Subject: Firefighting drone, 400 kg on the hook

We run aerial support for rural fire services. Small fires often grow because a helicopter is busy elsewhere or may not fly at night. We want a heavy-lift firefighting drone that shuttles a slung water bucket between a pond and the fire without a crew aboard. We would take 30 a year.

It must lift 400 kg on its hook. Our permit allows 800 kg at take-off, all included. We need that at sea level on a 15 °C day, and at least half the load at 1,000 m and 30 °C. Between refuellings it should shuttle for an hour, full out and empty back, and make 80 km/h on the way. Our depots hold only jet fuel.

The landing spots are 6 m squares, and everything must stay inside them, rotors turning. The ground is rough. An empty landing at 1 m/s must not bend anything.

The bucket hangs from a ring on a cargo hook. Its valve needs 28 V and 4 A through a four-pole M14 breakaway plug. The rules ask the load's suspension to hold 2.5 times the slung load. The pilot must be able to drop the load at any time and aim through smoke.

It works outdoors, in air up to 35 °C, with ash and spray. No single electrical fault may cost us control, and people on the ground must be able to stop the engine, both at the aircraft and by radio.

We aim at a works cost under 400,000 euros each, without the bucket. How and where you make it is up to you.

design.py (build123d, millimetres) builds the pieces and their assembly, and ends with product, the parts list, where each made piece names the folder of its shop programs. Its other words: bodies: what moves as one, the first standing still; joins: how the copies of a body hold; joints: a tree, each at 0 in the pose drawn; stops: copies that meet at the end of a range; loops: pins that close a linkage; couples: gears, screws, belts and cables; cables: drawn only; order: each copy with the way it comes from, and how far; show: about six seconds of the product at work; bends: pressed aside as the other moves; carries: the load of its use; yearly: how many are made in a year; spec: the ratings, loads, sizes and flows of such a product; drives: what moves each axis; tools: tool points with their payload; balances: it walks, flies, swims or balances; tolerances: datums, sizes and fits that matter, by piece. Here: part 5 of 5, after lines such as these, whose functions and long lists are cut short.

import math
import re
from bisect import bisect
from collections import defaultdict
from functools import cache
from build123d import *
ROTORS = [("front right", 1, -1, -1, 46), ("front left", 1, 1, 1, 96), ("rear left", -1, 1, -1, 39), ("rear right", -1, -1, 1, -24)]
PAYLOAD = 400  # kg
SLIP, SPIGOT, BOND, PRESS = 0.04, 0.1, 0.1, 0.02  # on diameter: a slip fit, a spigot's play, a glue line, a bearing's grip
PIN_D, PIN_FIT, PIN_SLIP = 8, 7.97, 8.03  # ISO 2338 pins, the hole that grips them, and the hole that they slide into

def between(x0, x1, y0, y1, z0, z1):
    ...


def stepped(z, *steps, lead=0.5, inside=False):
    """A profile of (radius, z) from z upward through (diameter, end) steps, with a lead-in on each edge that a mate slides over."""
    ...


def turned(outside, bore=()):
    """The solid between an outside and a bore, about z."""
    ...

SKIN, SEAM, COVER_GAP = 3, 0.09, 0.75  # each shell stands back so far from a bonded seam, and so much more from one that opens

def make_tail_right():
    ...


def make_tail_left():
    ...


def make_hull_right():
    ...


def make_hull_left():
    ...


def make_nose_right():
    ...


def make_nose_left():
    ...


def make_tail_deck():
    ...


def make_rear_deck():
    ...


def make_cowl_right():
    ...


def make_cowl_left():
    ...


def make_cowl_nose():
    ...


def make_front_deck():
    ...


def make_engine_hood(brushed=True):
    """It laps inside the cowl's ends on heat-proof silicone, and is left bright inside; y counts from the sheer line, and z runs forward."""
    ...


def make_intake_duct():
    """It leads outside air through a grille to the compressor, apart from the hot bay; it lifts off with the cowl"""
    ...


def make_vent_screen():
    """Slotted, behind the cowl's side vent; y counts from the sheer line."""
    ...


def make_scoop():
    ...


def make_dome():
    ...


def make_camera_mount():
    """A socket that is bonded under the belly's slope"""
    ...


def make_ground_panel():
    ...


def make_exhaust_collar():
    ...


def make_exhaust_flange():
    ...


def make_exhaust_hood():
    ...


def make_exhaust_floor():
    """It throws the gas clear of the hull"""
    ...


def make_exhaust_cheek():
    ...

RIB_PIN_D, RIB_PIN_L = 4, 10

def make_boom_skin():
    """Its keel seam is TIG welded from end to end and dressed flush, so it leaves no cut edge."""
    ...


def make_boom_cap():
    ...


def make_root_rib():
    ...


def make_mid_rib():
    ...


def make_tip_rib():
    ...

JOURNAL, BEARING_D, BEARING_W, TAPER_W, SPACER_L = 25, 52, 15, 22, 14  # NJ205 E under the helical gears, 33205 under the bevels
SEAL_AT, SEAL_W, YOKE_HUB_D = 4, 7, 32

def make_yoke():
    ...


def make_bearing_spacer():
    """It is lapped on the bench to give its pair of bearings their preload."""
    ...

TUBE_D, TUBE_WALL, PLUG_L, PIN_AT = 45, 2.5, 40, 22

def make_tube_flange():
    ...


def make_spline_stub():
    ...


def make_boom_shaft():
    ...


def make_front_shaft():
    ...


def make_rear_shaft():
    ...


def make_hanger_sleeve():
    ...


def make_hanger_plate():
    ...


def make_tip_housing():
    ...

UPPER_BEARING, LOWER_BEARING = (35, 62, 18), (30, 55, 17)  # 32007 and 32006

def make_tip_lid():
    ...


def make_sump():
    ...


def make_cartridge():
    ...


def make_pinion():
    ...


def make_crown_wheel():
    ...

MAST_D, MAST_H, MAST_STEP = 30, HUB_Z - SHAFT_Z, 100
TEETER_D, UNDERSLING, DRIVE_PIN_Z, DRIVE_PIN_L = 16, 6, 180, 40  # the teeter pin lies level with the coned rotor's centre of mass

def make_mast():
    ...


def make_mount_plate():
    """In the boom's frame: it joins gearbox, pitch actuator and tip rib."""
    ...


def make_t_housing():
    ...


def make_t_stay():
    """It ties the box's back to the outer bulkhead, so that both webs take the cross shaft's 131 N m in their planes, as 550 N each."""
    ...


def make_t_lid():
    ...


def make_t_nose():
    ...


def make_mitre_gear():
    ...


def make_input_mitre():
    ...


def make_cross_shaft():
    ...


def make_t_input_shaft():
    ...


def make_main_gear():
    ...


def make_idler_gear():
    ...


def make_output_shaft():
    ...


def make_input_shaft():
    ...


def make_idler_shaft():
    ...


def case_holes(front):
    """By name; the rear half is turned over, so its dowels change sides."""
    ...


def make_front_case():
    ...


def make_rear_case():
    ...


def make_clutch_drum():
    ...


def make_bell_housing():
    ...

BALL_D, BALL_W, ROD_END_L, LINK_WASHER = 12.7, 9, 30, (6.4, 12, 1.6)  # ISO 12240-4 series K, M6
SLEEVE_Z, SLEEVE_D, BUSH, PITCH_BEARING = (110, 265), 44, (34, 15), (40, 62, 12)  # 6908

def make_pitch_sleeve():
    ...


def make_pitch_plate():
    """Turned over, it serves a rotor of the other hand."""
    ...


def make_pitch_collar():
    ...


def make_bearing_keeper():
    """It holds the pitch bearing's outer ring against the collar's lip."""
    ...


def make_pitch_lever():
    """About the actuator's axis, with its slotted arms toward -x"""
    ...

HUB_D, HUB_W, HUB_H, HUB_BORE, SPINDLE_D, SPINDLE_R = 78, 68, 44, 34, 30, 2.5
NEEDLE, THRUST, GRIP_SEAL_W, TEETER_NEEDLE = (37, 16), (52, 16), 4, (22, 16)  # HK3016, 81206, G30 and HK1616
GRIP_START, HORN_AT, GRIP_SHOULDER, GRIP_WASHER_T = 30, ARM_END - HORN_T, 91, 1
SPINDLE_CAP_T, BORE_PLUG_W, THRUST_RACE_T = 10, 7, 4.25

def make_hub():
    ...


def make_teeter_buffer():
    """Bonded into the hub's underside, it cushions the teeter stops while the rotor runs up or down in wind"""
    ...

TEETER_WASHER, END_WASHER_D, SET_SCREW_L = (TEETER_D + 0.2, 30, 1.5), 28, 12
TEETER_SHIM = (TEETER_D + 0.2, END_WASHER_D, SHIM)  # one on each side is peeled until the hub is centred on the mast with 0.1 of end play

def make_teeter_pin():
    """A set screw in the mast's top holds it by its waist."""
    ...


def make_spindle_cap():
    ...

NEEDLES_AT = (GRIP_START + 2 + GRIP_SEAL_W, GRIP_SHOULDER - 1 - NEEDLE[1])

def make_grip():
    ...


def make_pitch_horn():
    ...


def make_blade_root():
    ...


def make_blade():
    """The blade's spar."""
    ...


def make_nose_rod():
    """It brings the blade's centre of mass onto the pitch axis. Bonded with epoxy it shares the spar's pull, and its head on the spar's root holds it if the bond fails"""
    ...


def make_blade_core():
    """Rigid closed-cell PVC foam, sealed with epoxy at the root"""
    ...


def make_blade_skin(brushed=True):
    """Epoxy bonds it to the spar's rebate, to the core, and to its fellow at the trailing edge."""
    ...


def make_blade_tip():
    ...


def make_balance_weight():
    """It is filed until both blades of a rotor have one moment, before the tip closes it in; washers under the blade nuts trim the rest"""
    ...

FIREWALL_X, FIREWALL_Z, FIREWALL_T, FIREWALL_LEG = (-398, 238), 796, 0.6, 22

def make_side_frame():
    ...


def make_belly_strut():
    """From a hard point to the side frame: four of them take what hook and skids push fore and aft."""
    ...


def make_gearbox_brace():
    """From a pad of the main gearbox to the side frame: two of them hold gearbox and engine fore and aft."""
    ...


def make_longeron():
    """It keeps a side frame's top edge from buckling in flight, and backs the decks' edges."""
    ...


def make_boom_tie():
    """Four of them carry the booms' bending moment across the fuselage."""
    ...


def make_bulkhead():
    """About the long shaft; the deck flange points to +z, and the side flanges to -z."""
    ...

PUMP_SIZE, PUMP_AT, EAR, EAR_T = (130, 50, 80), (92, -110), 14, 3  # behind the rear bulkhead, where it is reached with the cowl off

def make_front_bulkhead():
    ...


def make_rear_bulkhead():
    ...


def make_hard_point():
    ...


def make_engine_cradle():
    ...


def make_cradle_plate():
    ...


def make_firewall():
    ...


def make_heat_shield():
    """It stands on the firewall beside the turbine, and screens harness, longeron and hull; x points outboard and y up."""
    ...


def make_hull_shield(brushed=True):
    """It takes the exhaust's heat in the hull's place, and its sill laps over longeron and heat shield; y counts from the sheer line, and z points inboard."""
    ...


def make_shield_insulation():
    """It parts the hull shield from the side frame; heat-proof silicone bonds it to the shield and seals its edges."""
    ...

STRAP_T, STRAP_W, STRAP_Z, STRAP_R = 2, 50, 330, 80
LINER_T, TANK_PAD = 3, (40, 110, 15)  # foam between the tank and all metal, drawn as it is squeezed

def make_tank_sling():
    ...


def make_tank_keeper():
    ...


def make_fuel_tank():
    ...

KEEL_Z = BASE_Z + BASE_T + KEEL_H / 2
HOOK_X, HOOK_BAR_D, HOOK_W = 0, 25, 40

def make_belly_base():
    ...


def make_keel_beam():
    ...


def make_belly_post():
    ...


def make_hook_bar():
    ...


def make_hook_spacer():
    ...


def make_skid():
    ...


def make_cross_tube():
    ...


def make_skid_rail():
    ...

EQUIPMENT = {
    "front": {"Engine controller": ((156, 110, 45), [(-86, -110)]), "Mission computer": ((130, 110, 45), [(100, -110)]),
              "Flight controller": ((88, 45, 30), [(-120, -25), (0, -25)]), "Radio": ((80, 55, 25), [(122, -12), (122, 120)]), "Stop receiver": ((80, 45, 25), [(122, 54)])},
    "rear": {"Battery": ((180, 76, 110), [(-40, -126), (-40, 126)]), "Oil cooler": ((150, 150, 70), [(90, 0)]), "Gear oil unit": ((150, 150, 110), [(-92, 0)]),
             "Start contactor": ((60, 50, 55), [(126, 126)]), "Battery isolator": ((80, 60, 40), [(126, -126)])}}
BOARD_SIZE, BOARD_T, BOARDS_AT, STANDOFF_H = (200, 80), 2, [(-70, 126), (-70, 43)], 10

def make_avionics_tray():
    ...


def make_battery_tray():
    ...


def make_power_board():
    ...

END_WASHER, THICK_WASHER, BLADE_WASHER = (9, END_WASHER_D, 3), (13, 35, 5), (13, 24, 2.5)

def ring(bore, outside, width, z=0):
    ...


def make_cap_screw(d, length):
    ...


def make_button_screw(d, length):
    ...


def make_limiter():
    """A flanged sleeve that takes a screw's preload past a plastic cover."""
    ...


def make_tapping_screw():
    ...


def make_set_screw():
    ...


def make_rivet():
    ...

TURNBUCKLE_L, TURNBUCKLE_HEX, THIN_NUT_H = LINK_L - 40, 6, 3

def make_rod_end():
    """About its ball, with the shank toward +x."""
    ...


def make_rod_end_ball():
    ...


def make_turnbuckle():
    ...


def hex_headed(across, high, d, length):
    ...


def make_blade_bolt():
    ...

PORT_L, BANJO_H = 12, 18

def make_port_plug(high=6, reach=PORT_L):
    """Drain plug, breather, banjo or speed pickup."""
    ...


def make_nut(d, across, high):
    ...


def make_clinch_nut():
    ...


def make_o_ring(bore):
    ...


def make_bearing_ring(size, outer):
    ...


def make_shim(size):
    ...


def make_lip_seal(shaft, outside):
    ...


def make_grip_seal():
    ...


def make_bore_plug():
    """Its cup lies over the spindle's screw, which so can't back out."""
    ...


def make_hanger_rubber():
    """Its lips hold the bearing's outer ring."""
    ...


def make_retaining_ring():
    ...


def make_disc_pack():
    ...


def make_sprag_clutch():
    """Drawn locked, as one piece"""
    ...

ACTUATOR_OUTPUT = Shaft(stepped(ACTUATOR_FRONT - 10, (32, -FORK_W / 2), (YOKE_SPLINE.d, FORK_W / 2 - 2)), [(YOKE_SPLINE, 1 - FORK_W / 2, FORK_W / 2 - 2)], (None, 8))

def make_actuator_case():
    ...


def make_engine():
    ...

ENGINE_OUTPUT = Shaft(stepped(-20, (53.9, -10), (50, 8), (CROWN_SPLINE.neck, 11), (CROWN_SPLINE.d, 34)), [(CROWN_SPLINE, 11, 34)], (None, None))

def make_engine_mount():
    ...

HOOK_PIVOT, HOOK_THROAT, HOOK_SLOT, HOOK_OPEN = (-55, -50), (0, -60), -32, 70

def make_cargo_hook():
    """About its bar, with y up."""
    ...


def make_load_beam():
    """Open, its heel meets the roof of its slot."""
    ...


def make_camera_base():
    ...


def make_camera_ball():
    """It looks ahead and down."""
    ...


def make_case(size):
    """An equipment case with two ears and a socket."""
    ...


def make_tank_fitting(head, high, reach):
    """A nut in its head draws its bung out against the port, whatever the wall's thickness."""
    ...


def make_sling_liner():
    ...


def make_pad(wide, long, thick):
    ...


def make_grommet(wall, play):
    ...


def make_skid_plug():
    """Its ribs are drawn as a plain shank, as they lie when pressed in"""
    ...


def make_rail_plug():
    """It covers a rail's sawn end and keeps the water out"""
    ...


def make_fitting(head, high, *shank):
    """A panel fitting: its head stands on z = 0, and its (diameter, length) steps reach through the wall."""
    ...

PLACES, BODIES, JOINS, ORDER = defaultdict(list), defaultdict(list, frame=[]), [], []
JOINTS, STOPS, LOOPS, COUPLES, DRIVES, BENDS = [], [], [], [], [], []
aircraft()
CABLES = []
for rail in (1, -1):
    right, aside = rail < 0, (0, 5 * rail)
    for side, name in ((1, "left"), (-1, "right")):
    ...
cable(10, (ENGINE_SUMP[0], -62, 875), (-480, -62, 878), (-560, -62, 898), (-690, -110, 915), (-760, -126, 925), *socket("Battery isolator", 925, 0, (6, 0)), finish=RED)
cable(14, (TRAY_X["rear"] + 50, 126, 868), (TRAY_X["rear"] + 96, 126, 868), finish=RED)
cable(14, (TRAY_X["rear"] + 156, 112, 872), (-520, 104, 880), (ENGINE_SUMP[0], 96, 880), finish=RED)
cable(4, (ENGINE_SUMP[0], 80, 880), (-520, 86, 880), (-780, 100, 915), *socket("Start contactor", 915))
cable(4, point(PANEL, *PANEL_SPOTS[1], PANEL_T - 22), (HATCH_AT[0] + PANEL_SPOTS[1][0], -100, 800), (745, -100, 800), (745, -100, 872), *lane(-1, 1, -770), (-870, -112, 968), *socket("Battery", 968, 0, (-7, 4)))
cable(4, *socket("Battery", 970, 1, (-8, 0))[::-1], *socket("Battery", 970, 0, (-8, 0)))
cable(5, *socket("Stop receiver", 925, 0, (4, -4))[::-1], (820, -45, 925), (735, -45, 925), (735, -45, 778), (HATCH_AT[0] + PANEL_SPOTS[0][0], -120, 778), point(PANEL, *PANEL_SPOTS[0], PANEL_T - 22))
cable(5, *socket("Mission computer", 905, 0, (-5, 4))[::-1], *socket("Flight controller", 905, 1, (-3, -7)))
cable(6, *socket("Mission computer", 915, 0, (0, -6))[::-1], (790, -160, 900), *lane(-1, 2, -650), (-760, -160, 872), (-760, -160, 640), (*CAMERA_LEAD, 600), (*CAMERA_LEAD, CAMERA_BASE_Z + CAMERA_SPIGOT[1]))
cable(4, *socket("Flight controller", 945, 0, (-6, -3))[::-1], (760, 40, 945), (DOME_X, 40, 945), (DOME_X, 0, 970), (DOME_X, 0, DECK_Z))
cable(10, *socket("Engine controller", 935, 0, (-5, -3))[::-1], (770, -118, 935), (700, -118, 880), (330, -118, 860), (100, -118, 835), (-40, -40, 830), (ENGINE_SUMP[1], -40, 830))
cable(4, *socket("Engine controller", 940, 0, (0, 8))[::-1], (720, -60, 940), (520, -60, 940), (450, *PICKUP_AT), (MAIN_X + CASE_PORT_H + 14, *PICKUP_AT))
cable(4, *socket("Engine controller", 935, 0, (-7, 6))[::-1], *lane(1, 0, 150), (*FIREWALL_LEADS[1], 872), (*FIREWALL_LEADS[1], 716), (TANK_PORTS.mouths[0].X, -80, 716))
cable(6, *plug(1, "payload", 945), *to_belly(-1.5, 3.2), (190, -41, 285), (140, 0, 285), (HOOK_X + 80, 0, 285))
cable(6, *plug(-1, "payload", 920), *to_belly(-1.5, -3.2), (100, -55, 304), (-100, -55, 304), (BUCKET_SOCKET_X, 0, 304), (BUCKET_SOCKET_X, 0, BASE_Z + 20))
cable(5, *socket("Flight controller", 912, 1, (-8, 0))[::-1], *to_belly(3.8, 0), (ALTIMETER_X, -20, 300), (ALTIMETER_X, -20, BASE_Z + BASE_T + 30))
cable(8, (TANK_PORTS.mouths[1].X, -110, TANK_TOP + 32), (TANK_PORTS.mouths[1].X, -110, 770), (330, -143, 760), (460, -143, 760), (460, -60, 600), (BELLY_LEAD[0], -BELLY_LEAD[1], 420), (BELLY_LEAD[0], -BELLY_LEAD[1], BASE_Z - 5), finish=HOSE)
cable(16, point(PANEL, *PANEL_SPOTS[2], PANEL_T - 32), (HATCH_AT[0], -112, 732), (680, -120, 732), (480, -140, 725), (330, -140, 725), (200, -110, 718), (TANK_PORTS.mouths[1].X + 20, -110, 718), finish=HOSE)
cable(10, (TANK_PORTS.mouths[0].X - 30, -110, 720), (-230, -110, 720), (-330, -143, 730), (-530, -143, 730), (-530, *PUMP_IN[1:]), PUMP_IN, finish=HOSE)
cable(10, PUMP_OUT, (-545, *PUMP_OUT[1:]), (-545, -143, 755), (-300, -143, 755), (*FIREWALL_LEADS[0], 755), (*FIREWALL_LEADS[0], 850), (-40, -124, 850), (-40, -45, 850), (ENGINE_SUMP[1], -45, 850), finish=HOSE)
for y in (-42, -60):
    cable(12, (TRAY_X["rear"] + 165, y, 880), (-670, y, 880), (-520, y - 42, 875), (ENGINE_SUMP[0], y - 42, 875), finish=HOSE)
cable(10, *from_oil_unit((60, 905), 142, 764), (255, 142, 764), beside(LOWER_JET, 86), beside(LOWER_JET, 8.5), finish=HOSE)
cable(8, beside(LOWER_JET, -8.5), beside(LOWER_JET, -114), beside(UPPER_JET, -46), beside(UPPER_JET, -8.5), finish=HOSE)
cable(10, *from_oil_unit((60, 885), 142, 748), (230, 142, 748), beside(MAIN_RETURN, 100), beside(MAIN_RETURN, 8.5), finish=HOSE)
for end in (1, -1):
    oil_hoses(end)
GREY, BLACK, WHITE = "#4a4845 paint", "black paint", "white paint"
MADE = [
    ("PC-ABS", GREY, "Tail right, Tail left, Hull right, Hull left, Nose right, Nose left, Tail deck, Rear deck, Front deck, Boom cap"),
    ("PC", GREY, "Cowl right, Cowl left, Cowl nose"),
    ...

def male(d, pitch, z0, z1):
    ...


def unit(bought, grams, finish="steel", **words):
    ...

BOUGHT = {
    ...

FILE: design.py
    "Refuelling coupling": unit("dry-break refuelling coupling M14 x 1.5", 70, "black anodised", threads=male(14, 1.5, 0, -32)),
    "Radar altimeter": unit("radar altimeter 28 V 5 W", 250, BLACK),
    "Satellite antenna": unit("GNSS antenna, two bands", 90, "white plastic"),
    "Engine controller": unit("digital engine controller 28 V 40 W", 1100, "aluminium"),
    "Mission computer": unit("mission computer 28 V 60 W", 800, "black anodised"),
    "Flight controller": unit("flight controller 28 V 5 W with inertial units, barometer and satellite receiver", 160, "orange paint"),
    "Radio": unit("data radio 28 V 10 W with antenna", 150, "aluminium"),
    "Stop receiver": unit("radio emergency stop receiver 28 V 5 W with antenna and two normally closed contacts", 120, "aluminium"),
    "Start contactor": unit("sealed start contactor 28 V 300 A", 350, "black plastic"),
    "Battery isolator": unit("diode battery isolator 28 V 40 A with two outputs", 300, "black anodised"),
    "Battery": unit("LiFePO4 battery 25.6 V 8 Ah, 200 A for 30 s, with fuse, protection, thermistor and remote switch input", 2300, "blue plastic"),
    "Oil cooler": unit("oil cooler with fan 28 V 50 W", 1900, "aluminium"),
    "Gear oil unit": unit("oil cooler 7 kW with fan, tank, filter, level glass, twin feed pumps and seven scavenge stages 28 V 170 W", 4500, "aluminium")}


def flight(step, front, rear, teeter, pan, hook):
    rotors = {key: value for name, fore, *_ in ROTORS for key, value in ((f"{name} pitch", front if fore > 0 else rear), (f"{name} teeter", teeter))}
    return {"move": {"engine output": 2565 * step, **rotors, "camera pan": pan, "hook": hook}, "seconds": 1.2, "steady": True}


def placed(name, piece):
    return [at * piece for at in PLACES[name]]


if __name__ == "__main__":
    assembly = Compound(children=[
        *placed("Tail right", make_tail_right()),  # Tail right
        *placed("Tail left", make_tail_left()),  # Tail left
        *placed("Hull right", make_hull_right()),  # Hull right
        *placed("Hull left", make_hull_left()),  # Hull left
        *placed("Nose right", make_nose_right()),  # Nose right
        *placed("Nose left", make_nose_left()),  # Nose left
        *placed("Tail deck", make_tail_deck()),  # Tail deck
        *placed("Rear deck", make_rear_deck()),  # Rear deck
        *placed("Front deck", make_front_deck()),  # Front deck
        *placed("Boom cap", make_boom_cap()),  # Boom cap
        *placed("Cowl right", make_cowl_right()),  # Cowl right
        *placed("Cowl left", make_cowl_left()),  # Cowl left
        *placed("Cowl nose", make_cowl_nose()),  # Cowl nose
        *placed("Engine hood", make_engine_hood()),  # Engine hood
        *placed("Intake duct", make_intake_duct()),  # Intake duct
        *placed("Scoop", make_scoop()),  # Scoop
        *placed("Dome", make_dome()),  # Dome
        *placed("Camera mount", make_camera_mount()),  # Camera mount
        *placed("Blade tip", make_blade_tip()),  # Blade tip
        *placed("Fuel tank", make_fuel_tank()),  # Fuel tank
        *placed("Power board", make_power_board()),  # Power board
        *placed("Boom skin", make_boom_skin()),  # Boom skin
        *placed("Vent screen", make_vent_screen()),  # Vent screen
        *placed("Ground panel", make_ground_panel()),  # Ground panel
        *placed("Belly base", make_belly_base()),  # Belly base
        *placed("Bulkhead", make_bulkhead()),  # Bulkhead
        *placed("Front bulkhead", make_front_bulkhead()),  # Front bulkhead
        *placed("Rear bulkhead", make_rear_bulkhead()),  # Rear bulkhead
        *placed("Tank sling", make_tank_sling()),  # Tank sling
        *placed("Tank keeper", make_tank_keeper()),  # Tank keeper
        *placed("Avionics tray", make_avionics_tray()),  # Avionics tray
        *placed("Battery tray", make_battery_tray()),  # Battery tray
        *placed("T stay", make_t_stay()),  # T stay
        *placed("Belly strut", make_belly_strut()),  # Belly strut
        *placed("Gearbox brace", make_gearbox_brace()),  # Gearbox brace
        *placed("Side frame", make_side_frame()),  # Side frame
        *placed("Longeron", make_longeron()),  # Longeron
        *placed("Boom tie", make_boom_tie()),  # Boom tie
        *placed("Root rib", make_root_rib()),  # Root rib
        *placed("Mid rib", make_mid_rib()),  # Mid rib
        *placed("Tip rib", make_tip_rib()),  # Tip rib
        *placed("Hanger plate", make_hanger_plate()),  # Hanger plate
        *placed("Hard point", make_hard_point()),  # Hard point
        *placed("Keel beam", make_keel_beam()),  # Keel beam
        *placed("Belly post", make_belly_post()),  # Belly post
        *placed("Hook spacer", make_hook_spacer()),  # Hook spacer
        *placed("Boom shaft", make_boom_shaft()),  # Boom shaft
        *placed("Front shaft", make_front_shaft()),  # Front shaft
        *placed("Rear shaft", make_rear_shaft()),  # Rear shaft
        *placed("Mount plate", make_mount_plate()),  # Mount plate
        *placed("Tip housing", make_tip_housing()),  # Tip housing
        *placed("Tip lid", make_tip_lid()),  # Tip lid
        *placed("Sump", make_sump()),  # Sump
        *placed("Cartridge", make_cartridge()),  # Cartridge
        *placed("T housing", make_t_housing()),  # T housing
        *placed("T lid", make_t_lid()),  # T lid
        *placed("T nose", make_t_nose()),  # T nose
        *placed("Front case", make_front_case()),  # Front case
        *placed("Rear case", make_rear_case()),  # Rear case
        *placed("Bell housing", make_bell_housing()),  # Bell housing
        *placed("Bearing keeper", make_bearing_keeper()),  # Bearing keeper
        *placed("Tube flange", make_tube_flange()),  # Tube flange
        *placed("Hanger sleeve", make_hanger_sleeve()),  # Hanger sleeve
        *placed("Pitch lever", make_pitch_lever()),  # Pitch lever
        *placed("Pitch sleeve", make_pitch_sleeve()),  # Pitch sleeve
        *placed("Pitch plate", make_pitch_plate()),  # Pitch plate
        *placed("Pitch collar", make_pitch_collar()),  # Pitch collar
        *placed("Pitch horn", make_pitch_horn()),  # Pitch horn
        *placed("Grip", make_grip()),  # Grip
        *placed("Blade root", make_blade_root()),  # Blade root
        *placed("Blade", make_blade()),  # Blade
        *placed("Nose rod", make_nose_rod()),  # Nose rod
        *placed("Blade core", make_blade_core()),  # Blade core
        *placed("Blade skin", make_blade_skin()),  # Blade skin
        *placed("Pinion", make_pinion()),  # Pinion
        *placed("Crown wheel", make_crown_wheel()),  # Crown wheel
        *placed("Mitre gear", make_mitre_gear()),  # Mitre gear
        *placed("Input mitre", make_input_mitre()),  # Input mitre
        *placed("Main gear", make_main_gear()),  # Main gear
        *placed("Idler gear", make_idler_gear()),  # Idler gear
        *placed("Hub", make_hub()),  # Hub
        *placed("Teeter buffer", make_teeter_buffer()),  # Teeter buffer
        *placed("Teeter pin", make_teeter_pin()),  # Teeter pin
        *placed("Spindle cap", make_spindle_cap()),  # Spindle cap
        *placed("Balance weight", make_balance_weight()),  # Balance weight
        *placed("Cross shaft", make_cross_shaft()),  # Cross shaft
        *placed("T input shaft", make_t_input_shaft()),  # T input shaft
        *placed("Output shaft", make_output_shaft()),  # Output shaft
        *placed("Input shaft", make_input_shaft()),  # Input shaft
        *placed("Idler shaft", make_idler_shaft()),  # Idler shaft
        *placed("Bearing spacer", make_bearing_spacer()),  # Bearing spacer
        *placed("Mast", make_mast()),  # Mast
        *placed("Yoke", make_yoke()),  # Yoke
        *placed("Spline stub", make_spline_stub()),  # Spline stub
        *placed("Clutch drum", make_clutch_drum()),  # Clutch drum
        *placed("Hook bar", make_hook_bar()),  # Hook bar
        *placed("Skid", make_skid()),  # Skid
        *placed("Cross tube", make_cross_tube()),  # Cross tube
        *placed("Skid rail", make_skid_rail()),  # Skid rail
        *placed("Engine cradle", make_engine_cradle()),  # Engine cradle
        *placed("Cradle plate", make_cradle_plate()),  # Cradle plate
        *placed("Firewall", make_firewall()),  # Firewall
        *placed("Heat shield", make_heat_shield()),  # Heat shield
        *placed("Hull shield", make_hull_shield()),  # Hull shield
        *placed("Shield insulation", make_shield_insulation()),  # Shield insulation
        *placed("Exhaust hood", make_exhaust_hood()),  # Exhaust hood
        *placed("Exhaust cheek", make_exhaust_cheek()),  # Exhaust cheek
        *placed("Exhaust floor", make_exhaust_floor()),  # Exhaust floor
        *placed("Exhaust flange", make_exhaust_flange()),  # Exhaust flange
        *placed("Exhaust collar", make_exhaust_collar()),  # Exhaust collar
        *placed("Screw M8x20, thread lock", make_cap_screw(8, 20)),  # Screw M8x20, thread lock
        *placed("Screw M8x12, thread lock", make_cap_screw(8, 12)),  # Screw M8x12, thread lock
        *placed("Screw M6x30, thread lock", make_cap_screw(6, 30)),  # Screw M6x30, thread lock
        *placed("Screw M6x25, thread lock", make_cap_screw(6, 25)),  # Screw M6x25, thread lock
        *placed("Screw M6x22, thread lock", make_cap_screw(6, 22)),  # Screw M6x22, thread lock
        *placed("Screw M8x16, thread lock", make_cap_screw(8, 16)),  # Screw M8x16, thread lock
        *placed("Screw M12x25, thread lock", make_cap_screw(12, 25)),  # Screw M12x25, thread lock
        *placed("Screw M10x110, thread lock", make_cap_screw(10, 110)),  # Screw M10x110, thread lock
        *placed("Screw M8x35, thread lock", make_cap_screw(8, 35)),  # Screw M8x35, thread lock
        *placed("Screw M6x16, thread lock", make_cap_screw(6, 16)),  # Screw M6x16, thread lock
        *placed("Screw M6x12, thread lock", make_cap_screw(6, 12)),  # Screw M6x12, thread lock
        *placed("Screw M8x25, thread lock", make_cap_screw(8, 25)),  # Screw M8x25, thread lock
        *placed("Screw M4x10, thread lock", make_cap_screw(4, 10)),  # Screw M4x10, thread lock
        *placed("Screw M5x20, thread lock", make_cap_screw(5, 20)),  # Screw M5x20, thread lock
        *placed("Screw M8x22, thread lock", make_cap_screw(8, 22)),  # Screw M8x22, thread lock
        *placed("Screw M3x8, thread lock", make_cap_screw(3, 8)),  # Screw M3x8, thread lock
        *placed("Screw M5x10, thread lock", make_cap_screw(5, 10)),  # Screw M5x10, thread lock
        *placed("O-ring 102", make_o_ring(102)),  # O-ring 102
        *placed("O-ring 100", make_o_ring(100)),  # O-ring 100
        *placed("O-ring 176", make_o_ring(176)),  # O-ring 176
        *placed("O-ring 60", make_o_ring(60)),  # O-ring 60
        *placed("Bearing NJ205 inner ring", make_bearing_ring("NJ205", False)),  # Bearing NJ205 inner ring
        *placed("Bearing NJ205 outer ring", make_bearing_ring("NJ205", True)),  # Bearing NJ205 outer ring
        *placed("Bearing 33205 inner ring", make_bearing_ring("33205", False)),  # Bearing 33205 inner ring
        *placed("Bearing 33205 outer ring", make_bearing_ring("33205", True)),  # Bearing 33205 outer ring
        *placed("Bearing 32007 inner ring", make_bearing_ring("32007", False)),  # Bearing 32007 inner ring
        *placed("Bearing 32007 outer ring", make_bearing_ring("32007", True)),  # Bearing 32007 outer ring
        *placed("Bearing 32006 inner ring", make_bearing_ring("32006", False)),  # Bearing 32006 inner ring
        *placed("Bearing 32006 outer ring", make_bearing_ring("32006", True)),  # Bearing 32006 outer ring
        *placed("Bearing 6908 inner ring", make_bearing_ring("6908", False)),  # Bearing 6908 inner ring
        *placed("Bearing 6908 outer ring", make_bearing_ring("6908", True)),  # Bearing 6908 outer ring
        *placed("Bearing 6910 inner ring", make_bearing_ring("6910", False)),  # Bearing 6910 inner ring
        *placed("Bearing 6910 outer ring", make_bearing_ring("6910", True)),  # Bearing 6910 outer ring
        *placed("Shim 42x52", make_shim("NJ205")),  # Shim 42x52
        *placed("Shim 25x35", make_shim("33205")),  # Shim 25x35
        *placed("Shim 35x45", make_shim("32007")),  # Shim 35x45
        *placed("Shim 30x42", make_shim("32006")),  # Shim 30x42
        *placed("Cover screw M5x10, nylon patch", make_button_screw(5, 10)),  # Cover screw M5x10, nylon patch
        *placed("Limiter", make_limiter()),  # Limiter
        *placed("Camera screw M4x12, nylon patch", make_button_screw(4, 12)),  # Camera screw M4x12, nylon patch
        *placed("Dome screw 4.2x13", make_tapping_screw()),  # Dome screw 4.2x13
        *placed("Exhaust screw M6x12, wire-locked", make_cap_screw(6, 12)),  # Exhaust screw M6x12, wire-locked
        *placed("Spindle screw M16x35, class 12.9, thread lock", make_cap_screw(16, 35)),  # Spindle screw M16x35, class 12.9, thread lock
        *placed("Set screw M8x12, thread lock", make_set_screw()),  # Set screw M8x12, thread lock
        *placed("Blade bolt M12x80", make_blade_bolt()),  # Blade bolt M12x80
        *placed("Blade washer", ring(*BLADE_WASHER)),  # Blade washer
        *placed("Blade pin", turned(stepped(0, (PIN_D, 18), lead=0.8))),  # Blade pin
        *placed("Blade nut", make_nut(12, 18, 14.4)),  # Blade nut
        *placed("Lock nut M6", make_nut(6, 10, 7)),  # Lock nut M6
        *placed("Clinch nut", make_clinch_nut()),  # Clinch nut
        *placed("Stud", ring(0, 6, 18)),  # Stud
        *placed("Rivet", make_rivet()),  # Rivet
        *placed("Rib pin", turned(stepped(0, (RIB_PIN_D + PRESS, RIB_PIN_L)), [(1.2, 0), (1.2, RIB_PIN_L)])),  # Rib pin
        *placed("Drive pin", turned(stepped(0, (PIN_D, DRIVE_PIN_L), lead=0.8))),  # Drive pin
        *placed("Standoff", ring(3, 4.2, STANDOFF_H)),  # Standoff
        *placed("Dowel", turned(stepped(0, (PIN_D, 16), lead=0.8))),  # Dowel
        *placed("Shaft pin", turned(stepped(0, (PIN_D, TUBE_D), lead=0.8))),  # Shaft pin
        *placed("Button nut", make_nut(12, 18, 6)),  # Button nut
        *placed("Coupling nut", make_nut(14, 21, 7)),  # Coupling nut
        *placed("Stop button", make_fitting(18, 5, (12, 22))),  # Stop button
        *placed("Master switch", make_fitting(18, 5, (12, 22))),  # Master switch
        *placed("Skid plug", make_skid_plug()),  # Skid plug
        *placed("Rail plug", make_rail_plug()),  # Rail plug
        *placed("End washer", ring(*END_WASHER)),  # End washer
        *placed("Thick washer", ring(*THICK_WASHER)),  # Thick washer
        *placed("Grip washer", ring(35.05, 45, GRIP_WASHER_T)),  # Grip washer
        *placed("Teeter washer", ring(*TEETER_WASHER)),  # Teeter washer
        *placed("Teeter shim", ring(*TEETER_SHIM)),  # Teeter shim
        *placed("Link washer", ring(*LINK_WASHER)),  # Link washer
        *placed("Link nut", make_nut(6, 10, THIN_NUT_H)),  # Link nut
        *placed("Link nut, left hand", make_nut(6, 10, THIN_NUT_H)),  # Link nut, left hand
        *placed("Turnbuckle", make_turnbuckle()),  # Turnbuckle
        *placed("Rod end", make_rod_end()),  # Rod end
        *placed("Rod end, left hand", make_rod_end()),  # Rod end, left hand
        *placed("Rod end ball", make_rod_end_ball()),  # Rod end ball
        *placed("Rod end ball, left hand", make_rod_end_ball()),  # Rod end ball, left hand
        *placed("Retaining ring", make_retaining_ring()),  # Retaining ring
        *placed("Sleeve bush", ring(MAST_D + 0.02, *BUSH)),  # Sleeve bush
        *placed("Needle bearing", ring(SPINDLE_D + 0.03, *NEEDLE)),  # Needle bearing
        *placed("Teeter bearing", ring(TEETER_D + 0.03, *TEETER_NEEDLE)),  # Teeter bearing
        *placed("Thrust bearing", ring(SPINDLE_D, THRUST[0], THRUST[1] - THRUST_RACE_T, THRUST_RACE_T)),  # Thrust bearing

        *placed("Thrust bearing race", ring(SPINDLE_D + 2, THRUST[0], THRUST_RACE_T - 0.05)),  # Thrust bearing race
        *placed("Grip seal", make_grip_seal()),  # Grip seal
        *placed("Bore plug", make_bore_plug()),  # Bore plug
        *placed("Grease nipple", hex_headed(7, 8, 6, 5.5)),  # Grease nipple
        *placed("Tank pad", make_pad(*TANK_PAD)),  # Tank pad
        *placed("Sling liner", make_sling_liner()),  # Sling liner
        *placed("Keeper liner", make_pad(STRAP_W, 330, LINER_T)),  # Keeper liner
        *placed("Shaft seal", make_lip_seal(YOKE_HUB_D, BEARING_D)),  # Shaft seal
        *placed("Mast seal", make_lip_seal(UPPER_BEARING[0], 47)),  # Mast seal
        *placed("Hanger rubber", make_hanger_rubber()),  # Hanger rubber
        *placed("Grommet", make_grommet(SKIN, 0.7)),  # Grommet
        *placed("Firewall grommet", make_grommet(FIREWALL_T, 0)),  # Firewall grommet
        *placed("Disc pack", make_disc_pack()),  # Disc pack
        *placed("Sprag clutch", make_sprag_clutch()),  # Sprag clutch
        *placed("Drain plug", make_port_plug()),  # Drain plug
        *placed("Breather", make_port_plug(9)),  # Breather
        *placed("Speed pickup", make_port_plug(14, 14)),  # Speed pickup
        *placed("Jet banjo", make_port_plug(BANJO_H)),  # Jet banjo
        *placed("Return banjo", make_port_plug(BANJO_H)),  # Return banjo
        *placed("Turboshaft", make_engine()),  # Turboshaft
        *placed("Turboshaft output", ENGINE_OUTPUT.solid()),  # Turboshaft output
        *placed("Engine mount", make_engine_mount()),  # Engine mount
        *placed("Pitch actuator", make_actuator_case()),  # Pitch actuator
        *placed("Actuator output", ACTUATOR_OUTPUT.solid()),  # Actuator output
        *placed("Cargo hook", make_cargo_hook()),  # Cargo hook
        *placed("Load beam", make_load_beam()),  # Load beam
        *placed("Camera base", make_camera_base()),  # Camera base
        *placed("Camera ball", make_camera_ball()),  # Camera ball
        *placed("Fuel pump", make_case(PUMP_SIZE)),  # Fuel pump
        *placed("Fuel pickup", make_tank_fitting(60, 40, 350)),  # Fuel pickup
        *placed("Bucket socket", make_fitting(24, 8, (14, 20))),  # Bucket socket
        *placed("Filler union", make_tank_fitting(40, 32, 20)),  # Filler union
        *placed("Refuelling coupling", make_fitting(30, 5, (14, 32))),  # Refuelling coupling
        *placed("Radar altimeter", between(-38, 38, -38, 38, 0, 30)),  # Radar altimeter
        *placed("Satellite antenna", turned(stepped(0, (60, 22), lead=3))),  # Satellite antenna
        *placed("Engine controller", make_case(EQUIPMENT["front"]["Engine controller"][0])),  # Engine controller
        *placed("Mission computer", make_case(EQUIPMENT["front"]["Mission computer"][0])),  # Mission computer
        *placed("Flight controller", make_case(EQUIPMENT["front"]["Flight controller"][0])),  # Flight controller
        *placed("Radio", make_case(EQUIPMENT["front"]["Radio"][0])),  # Radio
        *placed("Stop receiver", make_case(EQUIPMENT["front"]["Stop receiver"][0])),  # Stop receiver
        *placed("Start contactor", make_case(EQUIPMENT["rear"]["Start contactor"][0])),  # Start contactor
        *placed("Battery isolator", make_case(EQUIPMENT["rear"]["Battery isolator"][0])),  # Battery isolator
        *placed("Battery", make_case(EQUIPMENT["rear"]["Battery"][0])),  # Battery
        *placed("Oil cooler", make_case(EQUIPMENT["rear"]["Oil cooler"][0])),  # Oil cooler
        *placed("Gear oil unit", make_case(EQUIPMENT["rear"]["Gear oil unit"][0])),  # Gear oil unit
    ])

product = {
    "name": "Heavy-lift firefighting drone",
    "yearly": 30,
    "pieces": {**{name: {"folder": name.lower().replace(" ", "_"), "material": material, "finish": finish} for material, finish, names in MADE for name in names.split(", ")}, **BOUGHT},
    "bodies": dict(BODIES),
    "joins": JOINS,
    "joints": JOINTS,
    "stops": STOPS,
    "bends": BENDS,
    "loops": LOOPS,
    "couples": COUPLES,
    "drives": DRIVES,
    "order": ORDER,
    "cables": CABLES,
    # The pin holes of blades and shaft tubes are reamed through both pieces once these are bonded
    "tolerances": {**{f"{name} case": {"features": [{"at": [m.X, m.Y, 4], "size": "H7", "position": 0.03} for m in case_holes(name == "Front")["dowels"].mouths]} for name in ("Front", "Rear")},
                   "together": [["Blade root", "Blade"], *([plug, f"{tube} shaft"] for plug in ("Tube flange", "Spline stub") for tube in ("Boom", "Front", "Rear"))],
                   "Grip": {"general": "ISO 2768-mK", "features": [{"at": [NEEDLE[0] / 2 - PRESS, 0, NEEDLES_AT[0] + 4], "size": "H7", "ra": 0.8}]}},
    "balances": True,
    "tools": [{"on": "Load beam-1", "at": [HOOK_X + HOOK_THROAT[0], 0, KEEL_Z + HOOK_THROAT[1]], "payload_kg": PAYLOAD}],
    "show": [flight(1, -4, -4, 0, 0, 0), flight(2, 10, 10, 0, 0, 0), flight(3, 2, 10, 2.5, 80, 0), flight(4, 8, 8, -2.5, -80, 0), flight(5, 0, 0, 0, 0, 62)],
    "carries": [{"on": ["Load beam-1"], "newtons": round(PAYLOAD * 9.81)}],
    "spec": {"volts": 28, "use": "vehicle, outdoor", "grams": 325000},  # estimated: 800 kg at take-off, less 400 kg of payload and 75 kg of fuel
}
